**Product**
A pneumatic angular gripper: two swinging jaws at the end of a sprue-picker robot's arm.

**Who needs it and why**
Injection moulders must take the sprue out of an open mould at every shot. The gripper enters the mould, grips the sprue, pulls it clear and drops it. Some buyers also use it to hold soft cord, about 3 mm thick, laid across the jaws.

**Performance**
- Size class 16 × 15: 16 mm bore, 15 mm stroke, double acting
- Sprues of 3 to 12 mm; at least 22 mm open at the jaw tips
- Grip per jaw at 6 bar, 7 mm in from the tips: 45 N on a 12 mm sprue, 75 N on a 3 mm one, which gives less surface to bite
- Payload 0.5 kg, static, with a factor of three against slipping at 6 bar
- Full opening or closing within 50 ms; up to 150 cycles a minute
- A jaw tip survives a 100 N sideways knock
- Sprues are often off centre; the gripper must tolerate meeting one with one jaw first

**Size and mass**
- Length up to 145 mm
- Width up to 46 mm in any jaw position
- Thickness up to 27 mm, screw heads included
- Mass up to 250 g

**Interfaces**
- Robot bracket: four M4 screws, 23.5 mm across and 13.5 mm along, on either broad face
- Air: two M5 ports on one side; filtered air at 2 to 7 bar from the robot's 5/2 valve
- Position sensing by the user's own 4 mm round magnetic cylinder switches

**Environment**
0 to 60 °C, beside moulds, with some condensation.

**Volume and supply**
5,000 a year. We have general machining, presswork, moulding, heat treatment and assembly. Regular suppliers cover castings, forgings, profiles, powder-metal parts, plastics, rubber, springs, surface treatment and standard hardware.

## Design

**What the air gives and what the sprue asks**

A 16 mm piston has 201 mm² of area, so it pushes with 121 N at 6 bar and 141 N at 7 bar. With a 6 mm rod it pulls with 104 N at 6 bar. Closing needs the force, so the jaws should close on the push.

The brief wants more grip on a thin sprue than on a thick one. A cam slot with a constant ratio, using about 12.8 mm of piston travel for 20.5° of jaw swing, gives 121 × 35.7 / 2 = 2,160 N·mm a jaw. That is 72 N at 30 mm from the pivot, and about 60 N if friction takes a sixth. It misses the 75 N.

A toggle suits the demand better. The advancing rod straightens two pairs of links, which spread the jaws' tails and close the blades. Its ratio rises as the links come square to the rod:

- 12 mm sprue, sunk 0.28 mm into each blade's groove: 31.2 mm of piston travel per radian of jaw, so 121 × 31.2 / 2 / 30 = 63 N
- 3 mm sprue, sunk 0.45 mm: 56.8 mm per radian, so 115 N

After a sixth for friction, 52 N and 95 N remain.

**Setting out the toggle**

The pivots lie 13 mm apart and the blades reach 37 mm ahead of them. Each tail pin sits 15.5 mm behind its pivot and 10.8 mm outward, and the links are 17.7 mm between holes. The links stand at 39° to the rod when open and 78° when shut.

The jaws use 12.8 mm of the 15 mm stroke. The other 2.2 mm takes up play and wear. Even at the full stroke the links stay more than 5° short of dead centre, so the toggle can't lock or go over.

**When one blade meets the sprue first**

This case sizes the linkage. One link pair then carries the whole thrust and pushes the toggle's centre sideways. On a 3 mm sprue at 7 bar that is 141 × tan 71.2°, or about 414 N.

The simple layout lets the rod take it. The force would act 26.4 mm ahead of the rod bush's middle, with the piston only 18.3 mm behind it. The bush would see about 1,010 N, and the piston would press on the bore with 600 N. That would score the bore.

Instead, the centre pin carries a sintered bronze shoe at each end, running in a groove in each side plate. Rod and piston then only push and pull, and the shoes centre both jaws without gears between them. Each shoe bears on 7 × 0.84 mm of flank, so 207 N gives 35 MPa. Sintered bronze bears only about 14 MPa in sliding, so the shoes must change to wrought tin bronze such as CuSn8. The 2.96 mm pin sees 207 × 5.0 / 2.55 = about 406 MPa in bending, so it is case-hardened 16MnCr5.

**Keeping it under 27 mm thick**

A 16 mm bore with 2 mm walls makes a tube 20 mm high. Side plates lapped over the tube would bring 24 mm, and 28.4 mm with the pivot screws' heads. So the front cover carries a 16 mm high nose, and the 2 mm plates screw to that, flush with the tube. The heads then bring the total to 24.4 mm.

The linkage must fit in the 16 mm gap. Tails and rod eye are 6 mm thick. The near jaw's links lie next to them, the far jaw's links outside, and spacers fill the tail pins. The stack is 11.3 mm high with its play.

**Jaws**

Each blade is 19 mm wide, with 220 small teeth, a cross groove for sprues and one for cord, a stiffening rib, a tall hub and a thin tail. Milling that from bar 10,000 times a year means long cycles, mostly on teeth. Metal injection moulding forms it all at once, with the mould parted on the middle plane, 0.6° of draft and a slide for the teeth. The 42CrMo4 is hardened and only the two bores are ground.

Evenly spaced teeth wouldn't surely hold a thick sprue towards the tips. On a 12 mm sprue each blade would stand 11° open, and that slope uses up a friction coefficient of 0.2. Without bite, next to nothing would be left of the 14.7 N that the payload needs. So two columns of teeth are left out 30 mm from the pivot, which makes a cross groove 3.6 mm wide and 0.45 mm deep. The sprue sinks into it and leans at 17.5° on the teeth ahead. Friction adds 11.3° and the blade's slope takes 10.6°, so two contacts of 50 N hold 2 × 50 × sin 18.2° = 31 N. A 3 mm sprue lies on the groove's floor with each blade 2° open, which leaves 2 × 95 × (0.2 − 0.035) = 31 N. Cord keeps its own groove.

The off-centre case puts about 267 N on one blade, 30 mm out. Just ahead of the hub the web is about 7.7 × 6 mm, so bending is 267 × 23 / 60 = 102 MPa. A 100 N sideways knock near the tip gives about 60 MPa there. At the cord groove, where the blade is thinner, the 267 N gives about 110 MPa.

Each hub turns on a hardened sleeve that also spaces the plates. The screws clamp the plates to the sleeve's shoulders, and the 15.8 mm hub stays free in the 16 mm gap.

**Cylinder**

An extruded 6063 profile brings the switch grooves along its whole length without machining. It is bored, honed and hard-anodised. Away from the ports, the thinnest wall beside the working bore is 1.6 mm; at 7 bar the hoop stress is 0.7 × 8 / 1.6 = 3.5 MPa.

Each M5 port ends in a 1 mm orifice that throttles the piston. The front orifice stays clear of the piston's lands even at full stroke. The rear one opens beside the rear cover's narrower nose.

The covers are 6061, the front one milled and turned, the rear one turned. Two M3 screws hold the front cover and a circlip holds the rear. The brass piston carries a ring magnet for the switches and a 1.5 mm rubber cushion that ends the opening stroke. Closing ends on the sprue, so that end has no cushion.

**Small parts and bought parts**

Links are blanked from C45 strip and hardened. At the holes each has 3.5 × 1.2 mm of section, so its 218 N share of the off-centre load gives 52 MPa. The link pins are cold-headed, and all three pins are hardened and ground. Side plates are blanked from S355, then reamed, tapped and grooved. The rod is hardened stainless 420, because it meets condensate.

Seals, rod bush, magnet, circlip, clips, nut and screws are bought. NBR suits 0 to 60 °C. The gripper has no cables, and hoses and switches belong to the robot.

**Assembly and service**

The front cover gets its bush, seal and O-ring and is screwed to the tube. The toggle is stacked from above on the lower plate, onto pins that already stand. The cylinder's nose slides over the rod eye, and the upper plate closes the frame.

The rod then goes in from the rear and is screwed into the eye by its locknut. The plate screws are tightened with the jaws shut, so that the rod lines up the guide grooves. The rear cover and circlip come last. To change the piston seal, they come off again and the locknut is undone, which frees the piston.

**Check against the brief**

- Size class: met, 16 mm bore and 15 mm stroke, double acting.
- Tip opening: met, 26 mm between the outermost teeth for the 22 mm asked.
- Sprue range and grip: 52 N and 95 N calculated after assumed friction; to be tested.
- Cord: the shut grooves leave 2 × 1.3 = 2.6 mm, which squeezes a 3 mm cord by 0.4 mm; its hold is to be tested.
- Payload: met by calculation for a sprue in its groove. At a friction coefficient of 0.2, a 12 mm sprue is held with 2 × 0.2 × 52 = 21 N along the sprue and 31 N towards the tips, against the 14.7 N needed. To be tested on real sprues.
- Time: 12.8 mm at 400 mm/s is 32 ms; to be tested, with the cushion, at 150 cycles a minute.
- Sideways knock: the jaw holds, with about 60 MPa against a yield point of about 900 MPa; pivots and plates are to be tested.
- Off-centre sprue: not shown until the shoes' bronze is changed and the pin's fatigue at 406 MPa worked out; pin and shoe wear are to be tested.
- Length: met, 130 mm with the jaws shut and 130.5 mm at most as they swing; the limit is 145 mm.
- Width: met, 41.1 mm over the tails when shut and 38 mm over the blades when open, within 46 mm. The body is 30 mm.
- Thickness: met, 24.4 mm of 27 mm.
- Mass: about 210 g estimated; to be weighed.
- Bracket, ports and switch grooves: met, with four M4 holes at 23.5 × 13.5 mm in each plate, two M5 ports on one side and 4.3 mm grooves. Switching by the magnet: to be tested.
- Pressure, temperature and condensation: to be tested; pins and sleeves are only blackened and need a coat that resists rust.

Some weak spots stay open. The mounting threads are only 2 mm deep, so their tightening torque has to be worked out, and their screws may stand no more than 0.5 mm inside the plate, because the linkage moves below. Away from its groove a 12 mm sprue still depends on the teeth's bite, so the gripper's instructions must tell the user to set the robot to grip 7 mm in from the tips. Loss of air releases the sprue, and that one I don't accept unguarded, because up to 0.5 kg could fall on someone: the instructions must also require a guard that keeps people clear of a falling sprue along the arm's whole path, which the buyer has yet to confirm. The linkage is open to dirt at both sides; the buyer must say whether it needs side covers. Closing empty lands blade on blade without a cushion; that blow has to be worked out, and the front orifice narrowed if the teeth can't take it.

design.py (build123d, millimetres) builds the pieces and their assembly, and ends with product, the parts list, where each made piece names the folder of its shop programs. Its other words: bodies: what moves as one, the first standing still; joins: how the copies of a body hold; joints: a tree, each at 0 in the pose drawn; flexible: thin and springy; stops: copies that meet at the end of a range; loops: pins that close a linkage; order: each copy with the way it comes from, and how far; show: about six seconds of the product at work; stands: false if it is held, hung or bolted down; mounted: what a wall, door or bench holds; part_of: the larger machine; carries: the load of its use; yearly: how many are made in a year; spec: the ratings, loads, sizes and flows of such a product; drives: what moves each axis; tools: tool points with their payload.

FILE: design.py
"""Pneumatic angular sprue gripper, 16 mm bore x 15 mm stroke, double acting.

The advancing rod straightens a toggle of four links, which spreads the jaws' tails and closes their blades.
The toggle's centre pin rides on two shoes in grooves of the side plates, so the rod only pushes and pulls.
x runs from the blades to the cylinder's rear, with 0 at the side plates' rear edge; the ports face -y.
"""
from math import acos, asin, atan2, cos, degrees, hypot, pi, radians, sin, sqrt, tan

from build123d import *


WIDTH, HEIGHT = 30, 20
BORE, STROKE = 16, 15
BAR, MOST_BAR = 6, 7
BREAK, LEAD_IN = 0.3, 0.5
SEAL_RAMP = (1.2, 0.5)  # along and across: the lead-in at each end of the bore, wider at its mouth than the seals
PITCH = {3: 0.5, 4: 0.7, 5: 0.8}
TAP_DRILL = {3: 2.5, 4: 3.3, 5: 4.2}
HSS_POINT, CARBIDE_POINT = 118, 140

# Cylinder tube
TUBE_L, TUBE_CORNER = 47, 1.5
SLOT_Y, SLOT_MOUTH, SLOT_D, SLOT_SINK = 9.3, 3.4, 4.3, 2.8  # C-slots for 4 mm round cylinder switches
FLUTE_Z, FLUTE_W, FLUTE_DEPTH = 5, 1.2, 0.6
SCORE_W, SCORE_DEPTH = 0.8, 0.2
PORT, PORT_X, PORT_MOUTH = 5, (12.5, 37.5), 5.6  # M5 x 0.8 air ports: the front one opens, the rear one closes
PORT_THREAD, PORT_DEPTH, ORIFICE = 4.5, 5.7, 1  # the orifices throttle the piston
COVER_SEAT_D, COVER_SEAT_L = BORE + 2 * SEAL_RAMP[1], 4
CLIP_GROOVE_D, CLIP_GROOVE_W, CLIP_T = 17.8, 1.1, 1  # DIN 472 17 x 1
TIE, TIE_Y = 3, 11
TIE_L, TIE_THREAD, TIE_DEPTH = 10, 6.5, 7.5

# Side plates
PLATE_L, PLATE_T, PLATE_CUT, PLATE_CORNER = 47.5, 2, 6, 2
SCREW = 4
SCREW_X, SCREW_Y, SCREW_SINK_D = -5, 9.5, 9.2
SCREW_L, SCREW_HOLE, SCREW_SEAT_D, SCREW_MOUTH = 8, 6.4, 5.6, 4.6
MOUNT_X, MOUNT_ALONG, MOUNT_ACROSS = -14, 13.5, 23.5  # four M4 mounting holes; their screws may stand 0.5 inside the plate
PIVOT_X, PIVOT_Y = -41, 6.5
GUIDE_X, GUIDE_RUN, GUIDE_W, GUIDE_DEPTH = -16.5, 23, 7, 1.2  # the shoe's groove in the inner face
GAP = HEIGHT - 2 * PLATE_T

# Front cover
NOSE_L, FLANGE_L, PLATE_PLAY = 9.5, 5, 0.2
TIE_SINK_D = 6.2
TIE_SINK, TIE_HOLE = 10, 3.4  # the cover screws' heads lie behind the plate screws
SPIGOT_D, SPIGOT_L = BORE - 0.08, 8.5
NOTCH_W, NOTCH_DEPTH = 11, 5.5  # room for the links and shoes
RECESS_D, RECESS_X, ROD_WAY = 9, 3, 6.5  # room for the rod eye
BUSH_BORE, BUSH_D, BUSH_L, BUSH_PRESS = 6, 8, 6, 0.03
GLAND_D, GLAND_L, ROD_SEAL_L = 9, 2.5, 2  # the groove of a 6 x 9 U-cup
GLAND_LIP_D, GLAND_LIP_L = 8.2, 1  # the bush passes this lip, and the U-cup snaps in behind it
ORING_BORE, ORING_CORD, ORING_ROOT, ORING_W, ORING_LAND = 13.2, 1.5, 13.6, 2, 1.5
SPIGOT_X = FLANGE_L + SPIGOT_L
GLAND_X = SPIGOT_X - GLAND_LIP_L - GLAND_L
BUSH_X = GLAND_X - BUSH_L

# Piston and rod
PISTON_D, PISTON_LAND, PISTON_ROOT, PISTON_GROOVE_W, PISTON_SEAL_W = BORE - 0.15, 1.4, 9, 2.5, 2.1
MAGNET_D, MAGNET_BORE, MAGNET_T, MAGNET_SEAT_L = 15, 10, 3, 3.1
STEM, STEM_HOLE, STEM_L, STEM_THREAD = 4, 4.1, 18.5, 8
STEM_RING_CORD, STEM_RING_SEAT_D, STEM_RING_SEAT_L = 1, 5.6, 1.4
CAP_D, CAP_T, CAP_BREAK = 14, 1.5, 0.15
CUSHION_D, CUSHION_BORE, CUSHION_T = 14, 7.2, 1.5  # 90 Shore A; it ends the opening stroke
NECK_D, COLLAR_D, COLLAR_L = 7.4, 8.6, 0.9  # the cushion is stretched over a collar onto the piston's neck
ROD_D, ROD_L, ROD_RAMP = BUSH_BORE - 0.04, 26.5, (0.8, 0.25)
STUD_L, RELIEF_D, RELIEF_L = 6, 3.1, 1.5
EYE_D, EYE_REACH, EYE_END, EYE_FLAT, EYE_THREAD, EYE_DEPTH, EYE_MOUTH = 8, 11, 3.5, 4, 7.1, 8.2, 4.2
NECK_X = MAGNET_SEAT_L + 2 * PISTON_LAND + PISTON_GROOVE_W
PISTON_L = NECK_X + CUSHION_T + COLLAR_L

# Rear cover, whose cone seats in the bore's lead-in
STOP_D, STOP_HOLE, STOP_HOLE_X = 14, 1.5, 2
COVER_LAND, COVER_RING_SETBACK = 1, 1.6  # the O-ring lies in the plain bore, ahead of the lead-in
COVER_RIM_D, COVER_RIM_L, CLIP_PLAY = COVER_SEAT_D - 0.1, 1.4, 0.1
NUT_ROOM_D, NUT_ROOM_L = 9.5, 8
COVER_X = SPIGOT_X + STROKE + CAP_T + NECK_X + CUSHION_T
COVER_RIM_X = FLANGE_L + TUBE_L - COVER_SEAT_L - COVER_X
COVER_L = COVER_RIM_X + COVER_RIM_L
STOP_L = COVER_RIM_X - COVER_RING_SETBACK - ORING_W - COVER_LAND
COVER_CONE = [(COVER_RIM_X - (COVER_SEAT_D - d) / 2 * SEAL_RAMP[0] / SEAL_RAMP[1], d) for d in (SPIGOT_D, COVER_RIM_D)]
CLIP_X = TUBE_L - COVER_SEAT_L + COVER_RIM_L + CLIP_PLAY

# Jaws, about the pivot with the blade toward -x and its back toward +y
BLADE_TIP, BLADE_HEEL, BLADE_W, BLADE_T, TIP_CORNER, HEEL_CORNER = 37, 10.2, 19, 4, 2, 1
TOOTH_PITCH, TOOTH_BASE, TOOTH_H, TOOTH_ROWS = 1.3, 1.2, 0.45, 14
TOOTH_FIELDS = ((-34.1, 4), (-23.7, 8), (-12.9, 4))  # middle and columns; between them lie the sprue groove, two columns wide, and the cord groove
CORD_X, CORD_R, CORD_DEPTH = -17, 1.7, 1.3
RIB_H, RIB_KNEE, RIB_BLEND, RIB_NOSE, WEB_T, WEB_R = 2, 16.5, 12, 0.6, 6, 4.6
HUB_D, HUB_L, HUB_BLEND = 10, GAP - 0.2, 2
TAIL, TAIL_R = (15.5, 10.8), 3.25
JAW_EDGE = 0.4
DRAFT = 0.6
JAW_POSE = 16.5  # from closed
GRIP_REACH = 30  # from the pivot to where the grip is rated
TOOTH_ROOT = -PIVOT_Y + TOOTH_H

# Pivots and toggle
HUB_BORE, PIVOT_HOLE = 7, 5.5
SLEEVE_D, SLEEVE_END_D, SLEEVE_END_L = HUB_BORE - 0.04, PIVOT_HOLE - 0.03, PLATE_T - 0.3
PIVOT_SCREW_L, SLEEVE_THREAD, SLEEVE_MOUTH = 6, 7.5, 4.2
LINK_T, LINK_W = 1.2, 2 * TAIL_R
LINK_L, PIN_HOLE, SPACER_HOLE, LINK_PLAY = 17.7, 3, 3.2, 0.08
PIN_D, PIN_HEAD_D, PIN_HEAD_T, PIN_END = PIN_HOLE - 0.04, 5, 1.2, 0.8
PIN_GROOVE_D, PIN_GROOVE_W, E_CLIP_D, E_CLIP_T = 2.3, 0.65, 6, 0.6  # DIN 6799 2.3
PIN_GRIP = WEB_T + 4 * LINK_T + 6 * LINK_PLAY
PIN_L = PIN_GRIP + PIN_GROOVE_W + PIN_END
SHOE_L, SHOE_W, SHOE_T, SHOE_CORNER = 8, GUIDE_W - 0.08, 3.5, 0.5  # the shoes also keep the links on the centre pin
GUIDE_PIN_L = GAP + 2 * GUIDE_DEPTH - 0.4  # shut in between the grooves' floors

# Bought screws, ISO 7380 M4, ISO 10642 M4 and ISO 4762 M3: head diameter, head height, key
BUTTON, COUNTERSUNK, SOCKET_CAP = (7.6, 2.2, 2.5), (8.96, 2.48, 2.5), (5.5, 3, 2.5)
AXIS_Z = HEIGHT / 2 + BUTTON[1]

MOUNT_HOLES = [(MOUNT_X - k * MOUNT_ALONG, side * MOUNT_ACROSS / 2) for k in (0, 1) for side in (-1, 1)]
SCREW_HOLES = [(SCREW_X, side * SCREW_Y) for side in (-1, 1)]
PIVOTS = [(PIVOT_X, side * PIVOT_Y) for side in (-1, 1)]

# Turned outlines along x: (x, diameter) or (x, diameter, chamfer); a chamfer is one size or (along, across)
TUBE_INSIDE = [(0, BORE, SEAL_RAMP), (TUBE_L - COVER_SEAT_L - SEAL_RAMP[0], BORE), (TUBE_L - COVER_SEAT_L, COVER_SEAT_D), (TUBE_L, COVER_SEAT_D, BREAK)]
SPIGOT_OUTSIDE = [(FLANGE_L, SPIGOT_D), (SPIGOT_X, SPIGOT_D, LEAD_IN)]
GLAND_INSIDE = [(RECESS_X, ROD_WAY), (BUSH_X, ROD_WAY), (BUSH_X, BUSH_D), (GLAND_X - LEAD_IN, BUSH_D), (GLAND_X, GLAND_LIP_D), (SPIGOT_X, GLAND_LIP_D, (LEAD_IN, BREAK))]
COVER_OUTSIDE = [(0, STOP_D, BREAK), (STOP_L, STOP_D), (STOP_L, SPIGOT_D, BREAK), *COVER_CONE, (COVER_L, COVER_RIM_D)]
COVER_INSIDE = [(0, NUT_ROOM_D, BREAK), (NUT_ROOM_L, NUT_ROOM_D), (NUT_ROOM_L, 0), (COVER_L, 0)]
PISTON_OUTSIDE = [(0, MAGNET_BORE - 0.1, BREAK), (MAGNET_SEAT_L, MAGNET_BORE - 0.1), (MAGNET_SEAT_L, PISTON_D, BREAK),
                  (NECK_X, PISTON_D, BREAK), (NECK_X, COLLAR_D), (PISTON_L, COLLAR_D, BREAK)]
PISTON_INSIDE = [(0, STEM_RING_SEAT_D, BREAK), (STEM_RING_SEAT_L, STEM_RING_SEAT_D), (STEM_RING_SEAT_L, STEM_HOLE), (PISTON_L, STEM_HOLE, BREAK)]
CAP_OUTSIDE = [(0, CAP_D, BREAK), (CAP_T, CAP_D)]
CAP_INSIDE = [(0, STEM_HOLE, CAP_BREAK), (CAP_T, STEM_HOLE)]
ROD_OUTSIDE = [(-STUD_L, STEM, LEAD_IN), (0, STEM), (0, ROD_D, ROD_RAMP), (ROD_L, ROD_D), (ROD_L, STEM), (ROD_L + STEM_L, STEM, LEAD_IN)]
EYE_OUTSIDE = [(-EYE_END, EYE_D, LEAD_IN), (EYE_REACH, EYE_D, LEAD_IN)]
SLEEVE_OUTSIDE = [(-GAP / 2 - SLEEVE_END_L, SLEEVE_END_D, BREAK), (-GAP / 2, SLEEVE_END_D), (-GAP / 2, SLEEVE_D, 0.2),
                  (GAP / 2, SLEEVE_D, 0.2), (GAP / 2, SLEEVE_END_D), (GAP / 2 + SLEEVE_END_L, SLEEVE_END_D, BREAK)]
PIN_OUTSIDE = [(-PIN_HEAD_T, PIN_HEAD_D, BREAK), (0, PIN_HEAD_D), (0, PIN_D), (PIN_L, PIN_D, BREAK)]
GUIDE_PIN_OUTSIDE = [(0, PIN_D, (LEAD_IN, BREAK)), (GUIDE_PIN_L, PIN_D, (LEAD_IN, BREAK))]

# Grooves: (from x, to x, root diameter)
CLIP_GROOVE = (CLIP_X, CLIP_X + CLIP_GROOVE_W, CLIP_GROOVE_D)
SPIGOT_GROOVE = (SPIGOT_X - ORING_LAND - ORING_W, SPIGOT_X - ORING_LAND, ORING_ROOT)
GLAND_GROOVE = (GLAND_X, GLAND_X + GLAND_L, GLAND_D)
COVER_GROOVE = (STOP_L + COVER_LAND, STOP_L + COVER_LAND + ORING_W, ORING_ROOT)
PISTON_GROOVE = (MAGNET_SEAT_L + PISTON_LAND, NECK_X - PISTON_LAND, PISTON_ROOT)
CUSHION_GROOVE = (NECK_X, NECK_X + CUSHION_T, NECK_D)
STUD_RELIEF = (-RELIEF_L, 0, RELIEF_D)
PIN_GROOVE = (PIN_GRIP, PIN_GRIP + PIN_GROOVE_W, PIN_GROOVE_D)


# The toggle. A jaw's angle counts from closed.
def tail_pin(angle):
    """x and y of the far jaw's tail pin."""
    a = radians(angle)
    return PIVOT_X + TAIL[0] * cos(a) + TAIL[1] * sin(a), PIVOT_Y + TAIL[1] * cos(a) - TAIL[0] * sin(a)


def rod_pin(angle):
    x, y = tail_pin(angle)
    return x + sqrt(LINK_L**2 - y**2)


def link_angle(angle):
    return degrees(asin(tail_pin(angle)[1] / LINK_L))


def jaw_angle(pin_x):
    span, tail = hypot(pin_x - PIVOT_X, PIVOT_Y), hypot(*TAIL)
    at_pivot = acos((span**2 + tail**2 - LINK_L**2) / (2 * span * tail))
    return degrees(atan2(TAIL[1], TAIL[0]) + asin(PIVOT_Y / span) - at_pivot)


# The blades meet 2.2 before the front cover would end the stroke. That rest takes up play and wear, and leaves the links 5 degrees short of dead centre.
PIN_OPEN = SPIGOT_X + STROKE - ROD_L - EYE_REACH
JAW_OPEN = jaw_angle(PIN_OPEN)


def chamfered(outline):
    """The (x, radius) corners of a turned outline. Beyond its ends lie the end faces, toward the axis."""
    ring = [(outline[0][0], 0), *outline, (outline[-1][0], 0)]
    return broken(ring)[1:-1]


def bored(outline):
    """The (x, radius) corners of a bore. Beyond its ends lie the end faces, away from the axis."""
    ring = [(outline[0][0], 2 * WIDTH), *outline, (outline[-1][0], 2 * WIDTH)]
    return broken(ring)[1:-1]


def broken(ring):
    points = []
    for k, (x, d, *size) in enumerate(ring):
        if not size:
            points.append((x, d / 2))
            continue
        along, across = size[0] if isinstance(size[0], tuple) else size * 2
        for x1, d1, *_ in (ring[k - 1], ring[k + 1]):
            points.append((x + along * ((x1 > x) - (x1 < x)), d / 2 + across * ((d1 > d) - (d1 < d))))
    return points


def half_section(outside, inside=None):
    """The sketch that is revolved about x."""
    outer = chamfered(outside)
    inner = bored(inside) if inside else [(outer[0][0], 0), (outer[-1][0], 0)]
    with BuildSketch() as sketch:
        Polygon(*inner, *outer[::-1], align=None)
    return sketch.sketch


def bore_section(inside):
    inner = bored(inside)
    with BuildSketch() as sketch:
        Polygon((inner[0][0], 0), (inner[-1][0], 0), *inner[::-1], align=None)
    return sketch.sketch


def groove_section(groove, rim_d):
    start, end, root_d = groove
    with BuildSketch() as sketch:
        with Locations(((start + end) / 2, (root_d + rim_d) / 4)):
            Rectangle(end - start, abs(rim_d - root_d) / 2)
    return sketch.sketch


def tapped_hole(size, thread, depth, mouth, point=HSS_POINT):
    """The room of a blind tapped hole that goes down from z = 0."""
    r, core = size / 2, TAP_DRILL[size] / 2
    with BuildPart() as hole:
        with BuildSketch(Plane.XZ):
            Polygon((0, 0), (0, -depth - core / tan(radians(point / 2))), (core, -depth), (core, -thread), (r, -thread), (r, r - mouth / 2), (mouth / 2, 0), align=None)
        revolve(axis=Axis.Z)
    return hole.part


def tube_section():
    """The outside of the extruded profile."""
    with BuildSketch() as sketch:
        RectangleRounded(WIDTH, HEIGHT, TUBE_CORNER)
        with GridLocations(2 * SLOT_Y, HEIGHT - 2 * SLOT_SINK, 2, 2):
            Circle(SLOT_D / 2, mode=Mode.SUBTRACT)
        with GridLocations(2 * SLOT_Y, HEIGHT, 2, 2):
            Rectangle(SLOT_MOUTH, 2 * SLOT_SINK, mode=Mode.SUBTRACT)
        with GridLocations(WIDTH, 2 * FLUTE_Z, 2, 2):
            Rectangle(2 * FLUTE_DEPTH, FLUTE_W, mode=Mode.SUBTRACT)
        with GridLocations(0, HEIGHT, 1, 2):
            Polygon((-SCORE_W / 2, 0), (0, -SCORE_DEPTH), (SCORE_W / 2, 0), (0, SCORE_DEPTH), align=None, mode=Mode.SUBTRACT)
    return sketch.sketch


def make_cylinder_tube():
    with BuildPart() as tube:
        extrude(Plane.YZ * tube_section(), TUBE_L)
        revolve(bore_section(TUBE_INSIDE), Axis.X, mode=Mode.SUBTRACT)
        revolve(groove_section(CLIP_GROOVE, BORE), Axis.X, mode=Mode.SUBTRACT)
        with Locations(*[Plane((x, -WIDTH / 2, 0), z_dir=(0, -1, 0)) for x in PORT_X]):
            add(tapped_hole(PORT, PORT_THREAD, PORT_DEPTH, PORT_MOUTH), mode=Mode.SUBTRACT)
            Hole(ORIFICE / 2, WIDTH / 2)
        with Locations(*[Plane((0, y, 0), z_dir=(-1, 0, 0)) for y in (-TIE_Y, TIE_Y)]):
            add(tapped_hole(TIE, TIE_THREAD, TIE_DEPTH, TIE_HOLE), mode=Mode.SUBTRACT)
    return tube.part


def make_front_cover():
    with BuildPart() as cover:
        with Locations((FLANGE_L, 0, 0)):
            Box(FLANGE_L - PLATE_PLAY, WIDTH, HEIGHT, align=(Align.MAX, Align.CENTER, Align.CENTER))
            Box(FLANGE_L + NOSE_L, WIDTH, GAP, align=(Align.MAX, Align.CENTER, Align.CENTER))
        revolve(half_section(SPIGOT_OUTSIDE), Axis.X)
        revolve(groove_section(SPIGOT_GROOVE, WIDTH), Axis.X, mode=Mode.SUBTRACT)
        revolve(bore_section(GLAND_INSIDE), Axis.X, mode=Mode.SUBTRACT)
        revolve(groove_section(GLAND_GROOVE, BUSH_D), Axis.X, mode=Mode.SUBTRACT)
        with Locations(Plane((-NOSE_L, 0, 0), x_dir=(0, 1, 0), z_dir=(-1, 0, 0))):
            Box(NOTCH_W, HEIGHT, 2 * NOTCH_DEPTH, mode=Mode.SUBTRACT)
            Hole(RECESS_D / 2, NOSE_L + RECESS_X)
            with Locations((-TIE_Y, 0), (TIE_Y, 0)):
                CounterBoreHole(TIE_HOLE / 2, TIE_SINK_D / 2, TIE_SINK, NOSE_L + FLANGE_L)
        with Locations(*[Plane((x, y, up * GAP / 2), z_dir=(0, 0, up)) for x, y in SCREW_HOLES for up in (-1, 1)]):
            CounterSinkHole(SCREW / 2, SCREW_SEAT_D / 2, GAP, 90)
    return cover.part


def make_rear_cover():
    with BuildPart() as cover:
        revolve(half_section(COVER_OUTSIDE, COVER_INSIDE), Axis.X)
        revolve(groove_section(COVER_GROOVE, WIDTH), Axis.X, mode=Mode.SUBTRACT)
        with Locations(Plane((STOP_HOLE_X, -STOP_D / 2, 0), z_dir=(0, -1, 0))):
            Hole(STOP_HOLE / 2, STOP_D / 2)  # lets the air under the piston's middle
    return cover.part


def plate_outline():
    """Corners (x, y, radius)."""
    side = [(0, WIDTH / 2, PLATE_CORNER), (PLATE_CUT - PLATE_L, WIDTH / 2, PLATE_CORNER / 2), (-PLATE_L, WIDTH / 2 - PLATE_CUT, PLATE_CORNER / 2)]
    return side + [(x, -y, r) for x, y, r in side[::-1]]


def make_side_plate():
    with BuildPart() as plate:
        with BuildSketch() as outline:
            Polygon(*[corner[:2] for corner in plate_outline()], align=None)
            for x, y, radius in plate_outline():
                fillet(outline.vertices().sort_by_distance((x, y, 0))[0], radius)
        extrude(amount=PLATE_T)
        with Locations((0, 0, PLATE_T)):
            with Locations(*PIVOTS):
                Hole(PIVOT_HOLE / 2)
            with Locations(*SCREW_HOLES):
                CounterSinkHole(SCREW_HOLE / 2, SCREW_SINK_D / 2, counter_sink_angle=90)
            with Locations(*MOUNT_HOLES):
                CounterSinkHole(SCREW / 2, SCREW_MOUTH / 2, counter_sink_angle=90)
        with BuildSketch():
            with Locations((GUIDE_X, 0)):
                SlotCenterToCenter(GUIDE_RUN, GUIDE_W)
        extrude(amount=GUIDE_DEPTH, mode=Mode.SUBTRACT)
        chamfer(plate.faces().sort_by(Axis.Z)[0].inner_wires().sort_by(SortBy.LENGTH)[-1].edges(), BREAK)
    return plate.part


def web_outline():
    """The rib on the blade's back, which runs on round the pivot as the tail."""
    rib = -PIVOT_Y + BLADE_T + RIB_H
    knee, heel = Vector(-RIB_KNEE, rib), Vector(-BLADE_HEEL - 1, TOOTH_ROOT + 0.1)
    way, spread = degrees(atan2(TAIL[1], TAIL[0])), degrees(acos((WEB_R - TAIL_R) / hypot(*TAIL)))
    on_hub = lambda angle: Vector(WEB_R, 0).rotate(Axis.Z, angle)
    on_tail = lambda angle: Vector(*TAIL) + Vector(TAIL_R, 0).rotate(Axis.Z, angle)
    with BuildSketch() as sketch:
        with BuildLine():
            Polyline(on_tail(way + spread), on_hub(way + spread), knee, (-BLADE_TIP, rib), (-BLADE_TIP, TOOTH_ROOT + 1), heel, on_hub(way - spread), on_tail(way - spread))
            ThreePointArc(on_tail(way - spread), on_tail(way), on_tail(way + spread))
        make_face()
        fillet(sketch.vertices().sort_by_distance(knee)[0], RIB_BLEND)
        fillet(sketch.vertices().sort_by_distance((-BLADE_TIP, rib, 0))[0], RIB_NOSE)
    return sketch.sketch


def hub_blend():
    """The hub flares into both flats of the web."""
    wall, flat = HUB_D / 2 - JAW_EDGE / 2, WEB_T / 2 - JAW_EDGE / 2
    with BuildPart() as blend:
        with BuildSketch(Plane.XZ):
            Rectangle(wall + HUB_BLEND, 2 * (flat + HUB_BLEND), align=(Align.MIN, Align.CENTER))
            with Locations(*[(wall + HUB_BLEND, up * (flat + HUB_BLEND)) for up in (-1, 1)]):
                Circle(HUB_BLEND, mode=Mode.SUBTRACT)
        revolve(axis=Axis.Z)
        extrude(offset(web_outline(), -JAW_EDGE, mode=Mode.PRIVATE), HUB_L / 2, both=True, taper=DRAFT, mode=Mode.INTERSECT)
    return blend.part


def tooth_places():
    """x and z of the teeth; the blade's rounded corners have none."""
    places = [(middle + (k - (columns - 1) / 2) * TOOTH_PITCH, (row - (TOOTH_ROWS - 1) / 2) * TOOTH_PITCH)
              for middle, columns in TOOTH_FIELDS for k in range(columns) for row in range(TOOTH_ROWS)]
    return [(x, z) for x, z in places if abs(z) < BLADE_W / 2 - TOOTH_PITCH or TOOTH_PITCH - BLADE_TIP < x < -BLADE_HEEL - TOOTH_PITCH]


def make_jaw(stock=0.0):
    """stock: what the two bores keep a side, to be ground after hardening."""
    with BuildPart() as web:
        extrude(web_outline(), WEB_T / 2, both=True, taper=DRAFT)
        fillet(web.edges().group_by(Axis.Z)[0] + web.edges().group_by(Axis.Z)[-1], JAW_EDGE)
    with BuildPart() as blade:
        with BuildSketch():
            with Locations((-BLADE_TIP, BLADE_T - PIVOT_Y)):
                Rectangle(BLADE_TIP - BLADE_HEEL, BLADE_T, align=(Align.MIN, Align.MAX))
        extrude(amount=BLADE_W / 2, both=True, taper=DRAFT)
        for end, radius in ((0, TIP_CORNER), (-1, HEEL_CORNER)):
            corners = blade.edges().filter_by(Axis.Y).filter_by(lambda edge: abs(edge.center().Z) > WEB_T)
            fillet(corners.group_by(Axis.X)[end], radius)
        split(bisect_by=Plane.XZ.offset(-TOOTH_ROOT), keep=Keep.BOTTOM)
        back = blade.faces().sort_by(Axis.Y)[-2:]
        fillet([edge for face in back for edge in face.edges() if abs(edge.center().Z) > JAW_EDGE], JAW_EDGE)
    with BuildPart() as tooth:
        with BuildSketch():
            Rectangle(TOOTH_BASE, TOOTH_BASE)
        extrude(amount=TOOTH_H, taper=45)
    with BuildPart() as hub:
        with BuildSketch():
            Circle(HUB_D / 2)
        extrude(amount=HUB_L / 2, both=True, taper=DRAFT)
        fillet(hub.edges().group_by(Axis.Z)[0] + hub.edges().group_by(Axis.Z)[-1], JAW_EDGE)
    with BuildPart() as jaw:
        add([hub.part, web.part, hub_blend(), blade.part])
        with Locations((CORD_X, CORD_DEPTH - CORD_R - PIVOT_Y)):
            Hole(CORD_R)
        for (x, y), d, length in (((0, 0), HUB_BORE, HUB_L), (TAIL, PIN_HOLE, WEB_T)):
            with Locations(*[Plane((x, y, up * length / 2), z_dir=(0, 0, up)) for up in (-1, 1)]):
                CounterSinkHole(d / 2 - stock, d / 2 + BREAK, length, 90)
        with Locations(Plane.XZ.offset(-TOOTH_ROOT)):
            with Locations(*tooth_places()):
                add(tooth.part)
    return jaw.part


def make_pivot_sleeve():
    end = GAP / 2 + SLEEVE_END_L
    with BuildPart() as sleeve:
        revolve(half_section(SLEEVE_OUTSIDE, [(-end, TAP_DRILL[SCREW]), (end, TAP_DRILL[SCREW])]), Axis.X)
        with Locations(*[Plane((way * end, 0, 0), z_dir=(way, 0, 0)) for way in (-1, 1)]):
            CounterSinkHole(SCREW / 2, SLEEVE_MOUTH / 2, SLEEVE_THREAD, 90)
    return sleeve.part


def make_link():
    with BuildPart() as link:
        with BuildSketch():
            SlotCenterToCenter(LINK_L, LINK_W)
        extrude(amount=LINK_T)
        with Locations((0, 0, LINK_T)):
            with GridLocations(LINK_L, 0, 2, 1):
                CounterSinkHole(PIN_HOLE / 2, PIN_HOLE / 2 + BREAK, counter_sink_angle=90)
    return link.part


def make_link_spacer():
    with BuildPart() as spacer:
        with BuildSketch():
            Circle(LINK_W / 2)
            Circle(SPACER_HOLE / 2, mode=Mode.SUBTRACT)
        extrude(amount=LINK_T)
    return spacer.part


def make_link_pin():
    with BuildPart() as pin:
        revolve(half_section(PIN_OUTSIDE), Axis.X)
        revolve(groove_section(PIN_GROOVE, PIN_HEAD_D), Axis.X, mode=Mode.SUBTRACT)
    return pin.part


def make_guide_pin():
    with BuildPart() as pin:
        revolve(half_section(GUIDE_PIN_OUTSIDE), Axis.X)
    return pin.part


def shoe_outline():
    with BuildSketch() as sketch:
        RectangleRounded(SHOE_L, SHOE_W, SHOE_CORNER)
    return sketch.sketch


def make_guide_shoe():
    with BuildPart() as shoe:
        extrude(shoe_outline(), SHOE_T / 2, both=True)
        with Locations(*[Plane((0, 0, up * SHOE_T / 2), z_dir=(0, 0, up)) for up in (-1, 1)]):
            CounterSinkHole(PIN_HOLE / 2, PIN_HOLE / 2 + BREAK, SHOE_T, 90)
    return shoe.part


def make_rod_eye():
    with BuildPart() as eye:
        revolve(half_section(EYE_OUTSIDE), Axis.X)
        with Locations(*[Plane((EYE_FLAT, 0, up * WEB_T / 2), x_dir=(1, 0, 0), z_dir=(0, 0, up)) for up in (-1, 1)]):
            Box(EYE_FLAT + EYE_END, EYE_D, EYE_D, align=(Align.MAX, Align.CENTER, Align.MIN), mode=Mode.SUBTRACT)
        with Locations(*[Plane((0, 0, up * WEB_T / 2), z_dir=(0, 0, up)) for up in (-1, 1)]):
            CounterSinkHole(PIN_HOLE / 2, PIN_HOLE / 2 + BREAK, WEB_T, 90)
        with Locations(Plane.YZ.offset(EYE_REACH)):
            add(tapped_hole(STEM, EYE_THREAD, EYE_DEPTH, EYE_MOUTH, CARBIDE_POINT), mode=Mode.SUBTRACT)
    return eye.part


def make_piston_rod():
    with BuildPart() as rod:
        revolve(half_section(ROD_OUTSIDE), Axis.X)
        revolve(groove_section(STUD_RELIEF, ROD_D), Axis.X, mode=Mode.SUBTRACT)
    return rod.part


def make_piston():
    with BuildPart() as piston:
        revolve(half_section(PISTON_OUTSIDE, PISTON_INSIDE), Axis.X)
        revolve(groove_section(PISTON_GROOVE, WIDTH), Axis.X, mode=Mode.SUBTRACT)
        revolve(groove_section(CUSHION_GROOVE, WIDTH), Axis.X, mode=Mode.SUBTRACT)
    return piston.part


def make_magnet_cap():
    with BuildPart() as cap:
        revolve(half_section(CAP_OUTSIDE, CAP_INSIDE), Axis.X)
    return cap.part


def make_cushion():
    with BuildPart() as cushion:
        with BuildSketch():
            Circle(CUSHION_D / 2)
            Circle(CUSHION_BORE / 2, mode=Mode.SUBTRACT)
        extrude(amount=CUSHION_T)
    return cushion.part


# Bought parts. Seals are drawn as they are free, a few tenths into what they seal on.
def make_rod_bush():
    with BuildPart() as bush:
        revolve(half_section([(0, BUSH_D + BUSH_PRESS, BREAK), (BUSH_L, BUSH_D + BUSH_PRESS, BREAK)], [(0, BUSH_BORE, BREAK), (BUSH_L, BUSH_BORE, BREAK)]), Axis.X)
    return bush.part


def make_rod_seal():
    """A U-cup with its lips toward +x, the pressure."""
    inner, outer, lip, spread = BUSH_BORE / 2, GLAND_D / 2, 0.55, 0.15
    with BuildPart() as seal:
        with BuildSketch():
            Polygon((0, inner), (ROD_SEAL_L, inner - spread), (ROD_SEAL_L, inner - spread + lip), (ROD_SEAL_L / 2, (inner + outer) / 2),
                    (ROD_SEAL_L, outer + spread - lip), (ROD_SEAL_L, outer + spread), (0, outer), align=None)
        revolve(axis=Axis.X)
    return seal.part


def make_piston_seal():
    squeeze = 0.45
    with BuildPart() as seal:
        with BuildSketch():
            with Locations((0, (BORE + PISTON_ROOT) / 4)):
                SlotOverall((BORE - PISTON_ROOT) / 2 + squeeze, PISTON_SEAL_W, rotation=90)
        revolve(axis=Axis.X)
    return seal.part


def make_o_ring(bore, cord):
    with BuildPart() as ring:
        Torus((bore + cord) / 2, cord / 2)
    return ring.part


def make_magnet():
    with BuildPart() as magnet:
        with BuildSketch():
            Circle(MAGNET_D / 2)
            Circle(MAGNET_BORE / 2, mode=Mode.SUBTRACT)
        extrude(amount=MAGNET_T)
    return magnet.part


def make_lock_nut():
    flats, hexagon, height, collar = 7, 3.2, 5, 6.6
    with BuildPart() as nut:
        with BuildSketch():
            RegularPolygon(flats / 2, 6, major_radius=False)
        extrude(amount=hexagon)
        Cylinder(collar / 2, height, align=(Align.CENTER, Align.CENTER, Align.MIN))
        chamfer(nut.edges().sort_by(Axis.Z)[-1], LEAD_IN)
        Hole(STEM / 2)
    return nut.part


def make_circlip():
    """As it lies in its groove."""
    back, offset, lug_d, lug_hole, lug_angle, opening = 2, 0.35, 3.6, 1.7, 33, 4
    with BuildPart() as clip:
        with BuildSketch():
            Circle(CLIP_GROOVE_D / 2)
            with Locations((offset, 0)):
                Circle(CLIP_GROOVE_D / 2 - back + offset, mode=Mode.SUBTRACT)
            with PolarLocations(COVER_SEAT_D / 2 - lug_d / 2, 2, -lug_angle, 2 * lug_angle, endpoint=True):
                Circle(lug_d / 2)
                Circle(lug_hole / 2, mode=Mode.SUBTRACT)
            Polygon((0, 0), (WIDTH, -WIDTH * opening / BORE), (WIDTH, WIDTH * opening / BORE), align=None, mode=Mode.SUBTRACT)
        extrude(amount=CLIP_T)
    return clip.part


def make_e_clip():
    mouth, relief_r = 1.94, 0.6
    with BuildPart() as clip:
        with BuildSketch():
            Circle(E_CLIP_D / 2)
            Circle(PIN_GROOVE_D / 2, mode=Mode.SUBTRACT)
            Rectangle(E_CLIP_D, mouth, align=(Align.MIN, Align.CENTER), mode=Mode.SUBTRACT)
            with PolarLocations(PIN_GROOVE_D / 2, 2, 120, 120, endpoint=True):
                Circle(relief_r, mode=Mode.SUBTRACT)
        extrude(amount=E_CLIP_T)
    return clip.part


def make_button_screw(size, length):
    head_d, head_h, key = BUTTON
    with BuildPart() as screw:
        with BuildSketch(Plane.XZ):
            with BuildLine():
                rim, crown = (head_d / 2, 0.15 * head_h), (0.62 * key, head_h)
                Polyline(crown, (0, head_h), (0, -length), (size / 2 - LEAD_IN, -length), (size / 2, LEAD_IN - length), (size / 2, 0), (head_d / 2, 0), rim)
                RadiusArc(rim, crown, -0.55 * head_d)
            make_face()
        revolve(axis=Axis.Z)
        with BuildSketch(Plane.XY.offset(head_h)):
            RegularPolygon(key / 2, 6, major_radius=False)
        extrude(amount=-0.7 * head_h, mode=Mode.SUBTRACT)
    return screw.part


def make_countersunk_screw(size, length):
    head_d, head_h, key = COUNTERSUNK
    with BuildPart() as screw:
        with BuildSketch(Plane.XZ):
            Polygon((0, 0), (0, -length), (size / 2 - LEAD_IN, -length), (size / 2, LEAD_IN - length), (size / 2, -head_h), (head_d / 2, 0), align=None)
        revolve(axis=Axis.Z)
        with BuildSketch():
            RegularPolygon(key / 2, 6, major_radius=False)
        extrude(amount=-0.7 * head_h, mode=Mode.SUBTRACT)
    return screw.part


def make_cap_screw(size, length):
    head_d, head_h, key = SOCKET_CAP
    with BuildPart() as screw:
        revolve(Plane.ZX * half_section([(-length, size, BREAK), (0, size), (0, head_d), (head_h, head_d, BREAK)]), Axis.Z)
        with BuildSketch(Plane.XY.offset(head_h)):
            RegularPolygon(key / 2, 6, major_radius=False)
        extrude(amount=-0.55 * head_h, mode=Mode.SUBTRACT)
    return screw.part


def at(x, y=0, z=0):
    """A place, with z counted from the cylinder's axis."""
    return Location((x, y, AXIS_Z + z))


Z_TO_X, X_TO_Z, OVER = Rot(0, 90, 0), Rot(0, -90, 0), Rot(180, 0, 0)
PIN_X = rod_pin(JAW_POSE)
TAIL_X, TAIL_Y = tail_pin(JAW_POSE)
CAP_X = PIN_X + EYE_REACH + ROD_L
PISTON_X = CAP_X + CAP_T
PINS = [(TAIL_X, -TAIL_Y), (TAIL_X, TAIL_Y), (PIN_X, 0)]
INNER_Z = WEB_T / 2 + LINK_PLAY + LINK_T / 2  # the near links lie next to tail and rod eye, the far links outside them
OUTER_Z = INNER_Z + LINK_PLAY + LINK_T
SHOE_Z = PIN_GRIP / 2 + SHOE_T / 2
SCREW_Z = HEIGHT / 2 - (SCREW_SINK_D - COUNTERSUNK[0]) / 2


def link_place(side, z):
    """The holes' lead-ins face down, toward the pins that the link is lowered onto."""
    return at((PIN_X + TAIL_X) / 2, side * TAIL_Y / 2, z + LINK_T / 2) * Rot(0, 0, -side * link_angle(JAW_POSE)) * OVER


if __name__ == "__main__":
    plate, jaw, sleeve, link, spacer, pin = make_side_plate(), make_jaw(), make_pivot_sleeve(), make_link(), make_link_spacer(), make_link_pin()
    cover_ring, e_clip, plate_screw = make_o_ring(ORING_BORE, ORING_CORD), make_e_clip(), make_countersunk_screw(SCREW, SCREW_L)
    pivot_screw, cover_screw, shoe = make_button_screw(SCREW, PIVOT_SCREW_L), make_cap_screw(TIE, TIE_L), make_guide_shoe()
    assembly = Compound(children=[
        at(FLANGE_L) * make_cylinder_tube(),  # Cylinder tube-1
        at(0) * make_front_cover(),  # Front cover-1
        at(BUSH_X) * make_rod_bush(),  # Rod bush-1
        at(GLAND_X) * make_rod_seal(),  # Rod seal-1
        at(SPIGOT_GROOVE[0] + ORING_W / 2) * Z_TO_X * cover_ring,  # Cover O-ring-1
        *[at(TIE_SINK - NOSE_L, y) * X_TO_Z * cover_screw for y in (-TIE_Y, TIE_Y)],  # Cover screw
        at(COVER_X) * make_rear_cover(),  # Rear cover-1
        at(COVER_X + COVER_GROOVE[0] + ORING_W / 2) * Z_TO_X * cover_ring,  # Cover O-ring-2
        at(FLANGE_L + CLIP_X) * Z_TO_X * make_circlip(),  # Circlip-1
        at(PIN_X + EYE_REACH) * make_piston_rod(),  # Piston rod-1
        at(PISTON_X + NECK_X) * Z_TO_X * make_cushion(),  # Cushion-1
        at(CAP_X) * make_magnet_cap(),  # Magnet cap-1
        at(PISTON_X) * Z_TO_X * make_magnet(),  # Magnet-1
        at(PISTON_X + STEM_RING_SEAT_L / 2) * Z_TO_X * make_o_ring(STEM, STEM_RING_CORD),  # Rod O-ring-1
        at(PISTON_X) * make_piston(),  # Piston-1
        at(PISTON_X + PISTON_GROOVE[0] + PISTON_GROOVE_W / 2) * make_piston_seal(),  # Piston seal-1
        at(PISTON_X + PISTON_L) * Z_TO_X * make_lock_nut(),  # Lock nut-1
        at(PIN_X) * make_rod_eye(),  # Rod eye-1
        at(*PIVOTS[0]) * Rot(0, 0, JAW_POSE) * OVER * jaw,  # Jaw-1
        at(*PIVOTS[1]) * Rot(0, 0, -JAW_POSE) * jaw,  # Jaw-2
        *[link_place(side, up * z) * link for side, z in ((-1, INNER_Z), (1, OUTER_Z)) for up in (-1, 1)],  # Link
        *[at(*place, up * z - LINK_T / 2) * spacer for place, z in zip(PINS, (OUTER_Z, INNER_Z)) for up in (-1, 1)],  # Link spacer
        *[at(*place, -PIN_GRIP / 2) * X_TO_Z * pin for place in PINS[:2]],  # Link pin
        *[at(*place, PIN_GRIP / 2) * Rot(0, 0, way) * e_clip for place, way in zip(PINS, (90, -90))],  # E-clip
        at(PIN_X, 0, -GUIDE_PIN_L / 2) * X_TO_Z * make_guide_pin(),  # Guide pin-1
        *[at(PIN_X, 0, up * SHOE_Z) * shoe for up in (-1, 1)],  # Guide shoe
        *[at(*place) * X_TO_Z * sleeve for place in PIVOTS],  # Pivot sleeve
        *[at(0) * turn * Pos(0, 0, GAP / 2) * plate for turn in (OVER, Rot())],  # Side plate
        *[at(x, y) * turn * Pos(0, 0, SCREW_Z) * plate_screw for turn in (OVER, Rot()) for x, y in SCREW_HOLES],  # Plate screw
        *[at(x, y) * turn * Pos(0, 0, HEIGHT / 2) * pivot_screw for turn in (OVER, Rot()) for x, y in PIVOTS],  # Pivot screw
    ])

UP, DOWN, FRONT, REAR, NEAR, FAR = [0, 0, 1], [0, 0, -1], [-1, 0, 0], [1, 0, 0], [0, -1, 0], [0, 1, 0]
OPEN, CLOSED = PIN_X - PIN_OPEN, PIN_X - rod_pin(0)
PUSH = pi * BORE**2 / 4 / 10  # newtons a bar
GRIP_POINT = list((at(*PIVOTS[0]) * Rot(0, 0, JAW_POSE) * Pos(-GRIP_REACH, PIVOT_Y - TOOTH_H)).position)  # on the sprue groove's floor
BLADE_END = list((at(*PIVOTS[0]) * Rot(0, 0, JAW_POSE) * Pos(TIP_CORNER - BLADE_TIP, PIVOT_Y - BLADE_T / 2)).position)
PAYLOAD_KG, HAND_FORCE = 0.5, 100
LEAST_GRIP, MOST_GRIP = 33, 195  # newtons a jaw: wide open at 6 bar after friction, and shut at 7 bar
LINK_SWING = [link_angle(angle) - link_angle(JAW_POSE) for angle in (JAW_OPEN, 0)]
LOCKED = [("Rod eye-1", "Piston rod-1"), *[(f"Cover screw-{k}", "Cylinder tube-1") for k in (1, 2)],
          *[(f"Plate screw-{k}", "Front cover-1") for k in (1, 2, 3, 4)], *[(f"Pivot screw-{k}", f"Pivot sleeve-{2 - k % 2}") for k in (1, 2, 3, 4)]]
LINKS = [("near lower link", "Link-1", 0, -INNER_Z), ("near upper link", "Link-2", 0, INNER_Z), ("far lower link", "Link-3", 1, -OUTER_Z), ("far upper link", "Link-4", 1, OUTER_Z)]
SHOES = [("lower shoe", "Guide shoe-1", -SHOE_Z), ("upper shoe", "Guide shoe-2", SHOE_Z)]
NICKEL, ANODISED, STEEL = "#c9c2b8 nickel", "#dcdce2 anodised aluminium", "stainless steel"


def thread(male, size, start, end):
    return {"male": male, "d": size, "pitch": PITCH[size], "from": [start, 0, 0], "to": [end, 0, 0]}


def put(copies, way, travel):
    return {"put": copies.split(", "), "from": way, "travel": travel}


product = {
    "name": "Pneumatic angular sprue gripper 16 x 15",
    "yearly": 5000,
    "pieces": {
        "Cylinder tube": {"folder": "cylinder_tube", "material": "aluminium 6063-T6", "finish": ANODISED},
        "Front cover": {"folder": "front_cover", "material": "aluminium 6061-T6", "finish": ANODISED},
        "Rear cover": {"folder": "rear_cover", "material": "aluminium 6061-T6", "finish": ANODISED},
        "Side plate": {"folder": "side_plate", "material": "structural steel S355", "finish": NICKEL},
        "Jaw": {"folder": "jaw", "material": "alloy steel 42CrMo4", "finish": NICKEL},
        "Pivot sleeve": {"folder": "pivot_sleeve", "material": "case-hardening steel 16MnCr5", "finish": "blackened steel"},
        "Link": {"folder": "link", "material": "steel C45", "finish": NICKEL},
        "Link spacer": {"folder": "link_spacer", "material": "steel DC01", "finish": NICKEL},
        "Link pin": {"folder": "link_pin", "material": "case-hardening steel 16MnCr5", "finish": "blackened steel"},
        "Guide pin": {"folder": "guide_pin", "material": "case-hardening steel 16MnCr5", "finish": "blackened steel"},
        "Guide shoe": {"folder": "guide_shoe", "material": "sintered bronze", "finish": "bronze"},
        "Rod eye": {"folder": "rod_eye", "material": "alloy steel 42CrMo4", "finish": NICKEL, "threads": [thread(False, STEM, EYE_REACH, EYE_REACH - EYE_THREAD)]},
        "Piston rod": {"folder": "piston_rod", "material": "stainless steel 420", "finish": STEEL,
                       "threads": [thread(True, STEM, -RELIEF_L, -STUD_L), thread(True, STEM, ROD_L + STEM_L - STEM_THREAD, ROD_L + STEM_L)]},
        "Piston": {"folder": "piston", "material": "brass C360", "finish": "brass"},
        "Magnet cap": {"folder": "magnet_cap", "material": "brass C360", "finish": "brass"},
        "Cushion": {"folder": "cushion", "material": "rubber NBR", "finish": "black rubber"},
        "Rod bush": {"bought": "sintered bronze plain bush 6 x 8 x 6", "material": "sintered bronze", "finish": "bronze", "grams": 0.9},
        "Rod seal": {"bought": "pneumatic rod seal, NBR U-cup 6 x 9 x 2", "material": "rubber NBR", "finish": "black rubber", "grams": 0.1},
        "Piston seal": {"bought": "pneumatic piston seal, NBR 16 x 9 x 2.1", "material": "rubber NBR", "finish": "black rubber", "grams": 0.3},
        "Cover O-ring": {"bought": "ORING 13.2x1.5", "material": "rubber NBR"},
        "Rod O-ring": {"bought": "ORING 4x1", "material": "rubber NBR"},
        "Magnet": {"bought": "ring magnet, bonded NdFeB 15 x 10 x 3, axial", "material": "bonded NdFeB", "finish": "dark grey paint", "grams": 1.8},
        "Lock nut": {"bought": "ISO10511 M4"},
        "Circlip": {"bought": "internal circlip DIN 472 17 x 1", "material": "spring steel", "finish": "blackened steel", "grams": 0.7, "flexible": True},
        "E-clip": {"bought": "DIN6799 2.3", "finish": "blackened steel"},
        "Cover screw": {"bought": "ISO4762 M3x10", "finish": "blackened steel"},
        "Plate screw": {"bought": "ISO10642 M4x8", "finish": STEEL},
        "Pivot screw": {"bought": "ISO7380 M4x6", "finish": STEEL},
    },
    "bodies": {
        "frame": ["Cylinder tube-1"],
        "piston": ["Piston-1", "Piston rod-1", "Cushion-1", "Magnet cap-1", "Magnet-1", "Rod O-ring-1", "Piston seal-1", "Lock nut-1", "Rod eye-1", "Guide pin-1"],
        "near jaw": ["Jaw-1", "Link pin-1", "Link spacer-1", "Link spacer-2", "E-clip-1"],
        "far jaw": ["Jaw-2", "Link pin-2", "Link spacer-3", "Link spacer-4", "E-clip-2"],
        **{name: [copy] for name, copy, *_ in LINKS + SHOES},
    },
    "joins": [["Rod bush-1", "Front cover-1", "press"],
              *[[*pair, "glue"] for pair in LOCKED]],  # threads with a medium threadlocker, which a key undoes
    "joints": [
        # The range ends where blades without play meet; the piston itself can go on to the front cover
        {"name": "piston", "type": "slide", "on": "frame", "moves": "piston", "at": [PISTON_X, 0, AXIS_Z], "axis": FRONT, "range": [OPEN, CLOSED]},
        {"name": "near jaw", "type": "hinge", "on": "frame", "moves": "near jaw", "at": [*PIVOTS[0], AXIS_Z], "axis": UP, "range": [-JAW_POSE, JAW_OPEN - JAW_POSE]},
        {"name": "far jaw", "type": "hinge", "on": "frame", "moves": "far jaw", "at": [*PIVOTS[1], AXIS_Z], "axis": DOWN, "range": [-JAW_POSE, JAW_OPEN - JAW_POSE]},
        *[{"name": name, "type": "hinge", "on": "piston", "moves": name, "at": [*PINS[2], AXIS_Z + z], "axis": (UP, DOWN)[side], "range": LINK_SWING} for name, _, side, z in LINKS],
        *[{"name": name, "type": "slide", "on": "frame", "moves": name, "at": [*PINS[2], AXIS_Z + z], "axis": FRONT, "range": [OPEN, CLOSED]} for name, _, z in SHOES],
    ],
    "loops": [{"between": [name, ("near jaw", "far jaw")[side]], "at": [*PINS[side], AXIS_Z + z], "axis": UP} for name, _, side, z in LINKS]
             + [{"between": [name, "piston"], "at": [*PINS[2], AXIS_Z + z], "axis": UP} for name, _, z in SHOES],
    "stops": [{"joint": "piston", "at": OPEN, "between": ["Cushion-1", "Rear cover-1"]}, {"joint": "piston", "at": CLOSED, "between": ["Jaw-1", "Jaw-2"]}],
    # Supply: filtered air at 2 to 7 bar from the host robot's 5/2 valve. The rear port closes the jaws, the front port opens them.
    # The gripper has no electrics of its own: the piston's magnet works the user's switches in the C-slots.
    # At 6 bar each blade presses with 63 N on a 12 mm sprue and 115 N on a 3 mm one, before friction.
    # The orifices let it open in 32 ms; the cushion takes the 0.013 J that arrive at 0.53 m/s. Closing ends on the sprue.
    # A sprue that meets one blade first pushes the centre pin aside with up to 414 N at 7 bar: 35 MPa on the shoes' flanks.
    "drives": [{"joint": "piston", "by": ["Cylinder tube-1", "Piston-1"], "rated": round(BAR * PUSH), "peak": round(MOST_BAR * PUSH), "speed": 400}],
    "tools": [{"on": "Jaw-1", "at": GRIP_POINT, "payload_kg": PAYLOAD_KG}],
    "order": [
        {"group": "front", "steps": [{"put": ["Front cover-1"]}, put("Rod bush-1", REAR, 15), put("Rod seal-1", REAR, 10), put("Cover O-ring-1", REAR, 8)]},
        {"group": "cylinder", "steps": [{"put": ["Cylinder tube-1"]}, put("@front", FRONT, 15), put("Cover screw-1, Cover screw-2", FRONT, 24)]},
        {"group": "piston head", "steps": [{"put": ["Piston-1"]}, put("Piston seal-1", REAR, 10), put("Cushion-1", REAR, 5), put("Magnet-1", FRONT, 6), put("Rod O-ring-1", FRONT, 4)]},
        {"group": "plunger", "steps": [{"put": ["Piston rod-1"]}, *[put(copy, REAR, 22) for copy in ("Magnet cap-1", "@piston head", "Lock nut-1")]]},
        {"group": "rear", "steps": [{"put": ["Rear cover-1"]}, put("Cover O-ring-2", FRONT, 8)]},
        {"group": "far pin", "steps": [{"put": ["Link pin-2"]}, put("Link-3", UP, 16), put("Link spacer-3", UP, 16)]},
        {"group": "near pin", "steps": [{"put": ["Link pin-1"]}, put("Link spacer-1", UP, 16), put("Link-1", UP, 16)]},
        # The toggle is stacked on the lower plate, each piece from above onto pins that stand already.
        {"put": ["Side plate-1"]},
        put("Pivot sleeve-1, Pivot sleeve-2", UP, 6),
        put("Pivot screw-1, Pivot screw-2", DOWN, 8),
        *[put(copy, UP, 22) for copy in ("Guide shoe-1", "Guide pin-1", "@far pin", "@near pin", "Rod eye-1", "Jaw-1", "Link-2", "Link spacer-2")],
        put("E-clip-1", NEAR, 5),
        *[put(copy, UP, 22) for copy in ("Jaw-2", "Link spacer-4", "Link-4")],
        put("E-clip-2", FAR, 5),
        put("Guide shoe-2", UP, 6),
        put("@cylinder", REAR, 15),
        put("Plate screw-1, Plate screw-2", DOWN, 10),
        put("Side plate-2", UP, 6),
        put("Plate screw-3, Plate screw-4", UP, 10),
        put("Pivot screw-3, Pivot screw-4", UP, 8),
        put("@plunger", REAR, 62),  # a socket on the lock nut screws the rod into the eye, which the shoes hold; both threads take 1.5 N m
        # The plate screws get their torque now, with the jaws shut: the rod lines the grooves up with itself.
        put("@rear", REAR, 15),
        put("Circlip-1", REAR, 6),
    ],
    "show": [{"move": {"piston": OPEN}, "seconds": 0.6}, {"move": {"piston": CLOSED}, "seconds": 1.4}, {"move": {"piston": CLOSED}, "seconds": 0.8},
             {"move": {"piston": OPEN}, "seconds": 1.2}, {"move": {"piston": CLOSED}, "seconds": 1}, {"move": {"piston": 0}, "seconds": 1}],
    "stands": False,
    "mounted": ["Side plate-1"],
    "part_of": "sprue picker robot of an injection moulding machine",
    "carries": [{"on": ["Jaw-1", "Jaw-2"], "newtons": 10 * PAYLOAD_KG}],
    "spec": {
        "size": [130, 33, 24.4],
        "grams": 210,
        "mates": [["Cylinder tube-1", "M5"], ["Side plate-1", "M4"], ["Side plate-2", "M4"]],
        "work": [{"drive": "piston", "by": "fluid", "out": jaw_joint, "travel": 20, "newtons": LEAST_GRIP * GRIP_REACH, "rated": round(BAR * PUSH)} for jaw_joint in ("near jaw", "far jaw")],
        "loads": [{"in": "Cylinder tube-1", "bar": MOST_BAR}, {"joint": "piston", "newtons": round(MOST_BAR * PUSH)},
                  {"on": "Jaw-1", "newtons": MOST_GRIP, "way": NEAR, "at": GRIP_POINT},
                  *[{"on": "Jaw-1", "newtons": HAND_FORCE, "way": way, "at": BLADE_END} for way in (FAR, DOWN)]],
        "flows": [{"of": "air", "bar": BAR, "in": [FLANGE_L + x, 1 - WIDTH / 2, AXIS_Z], "out": [room, ORIFICE / 2 - BORE / 2, AXIS_Z], "bore": ORIFICE - 0.1}
                  for x, room in zip(PORT_X, (SPIGOT_X + STROKE / 2, COVER_X))],
    },
}
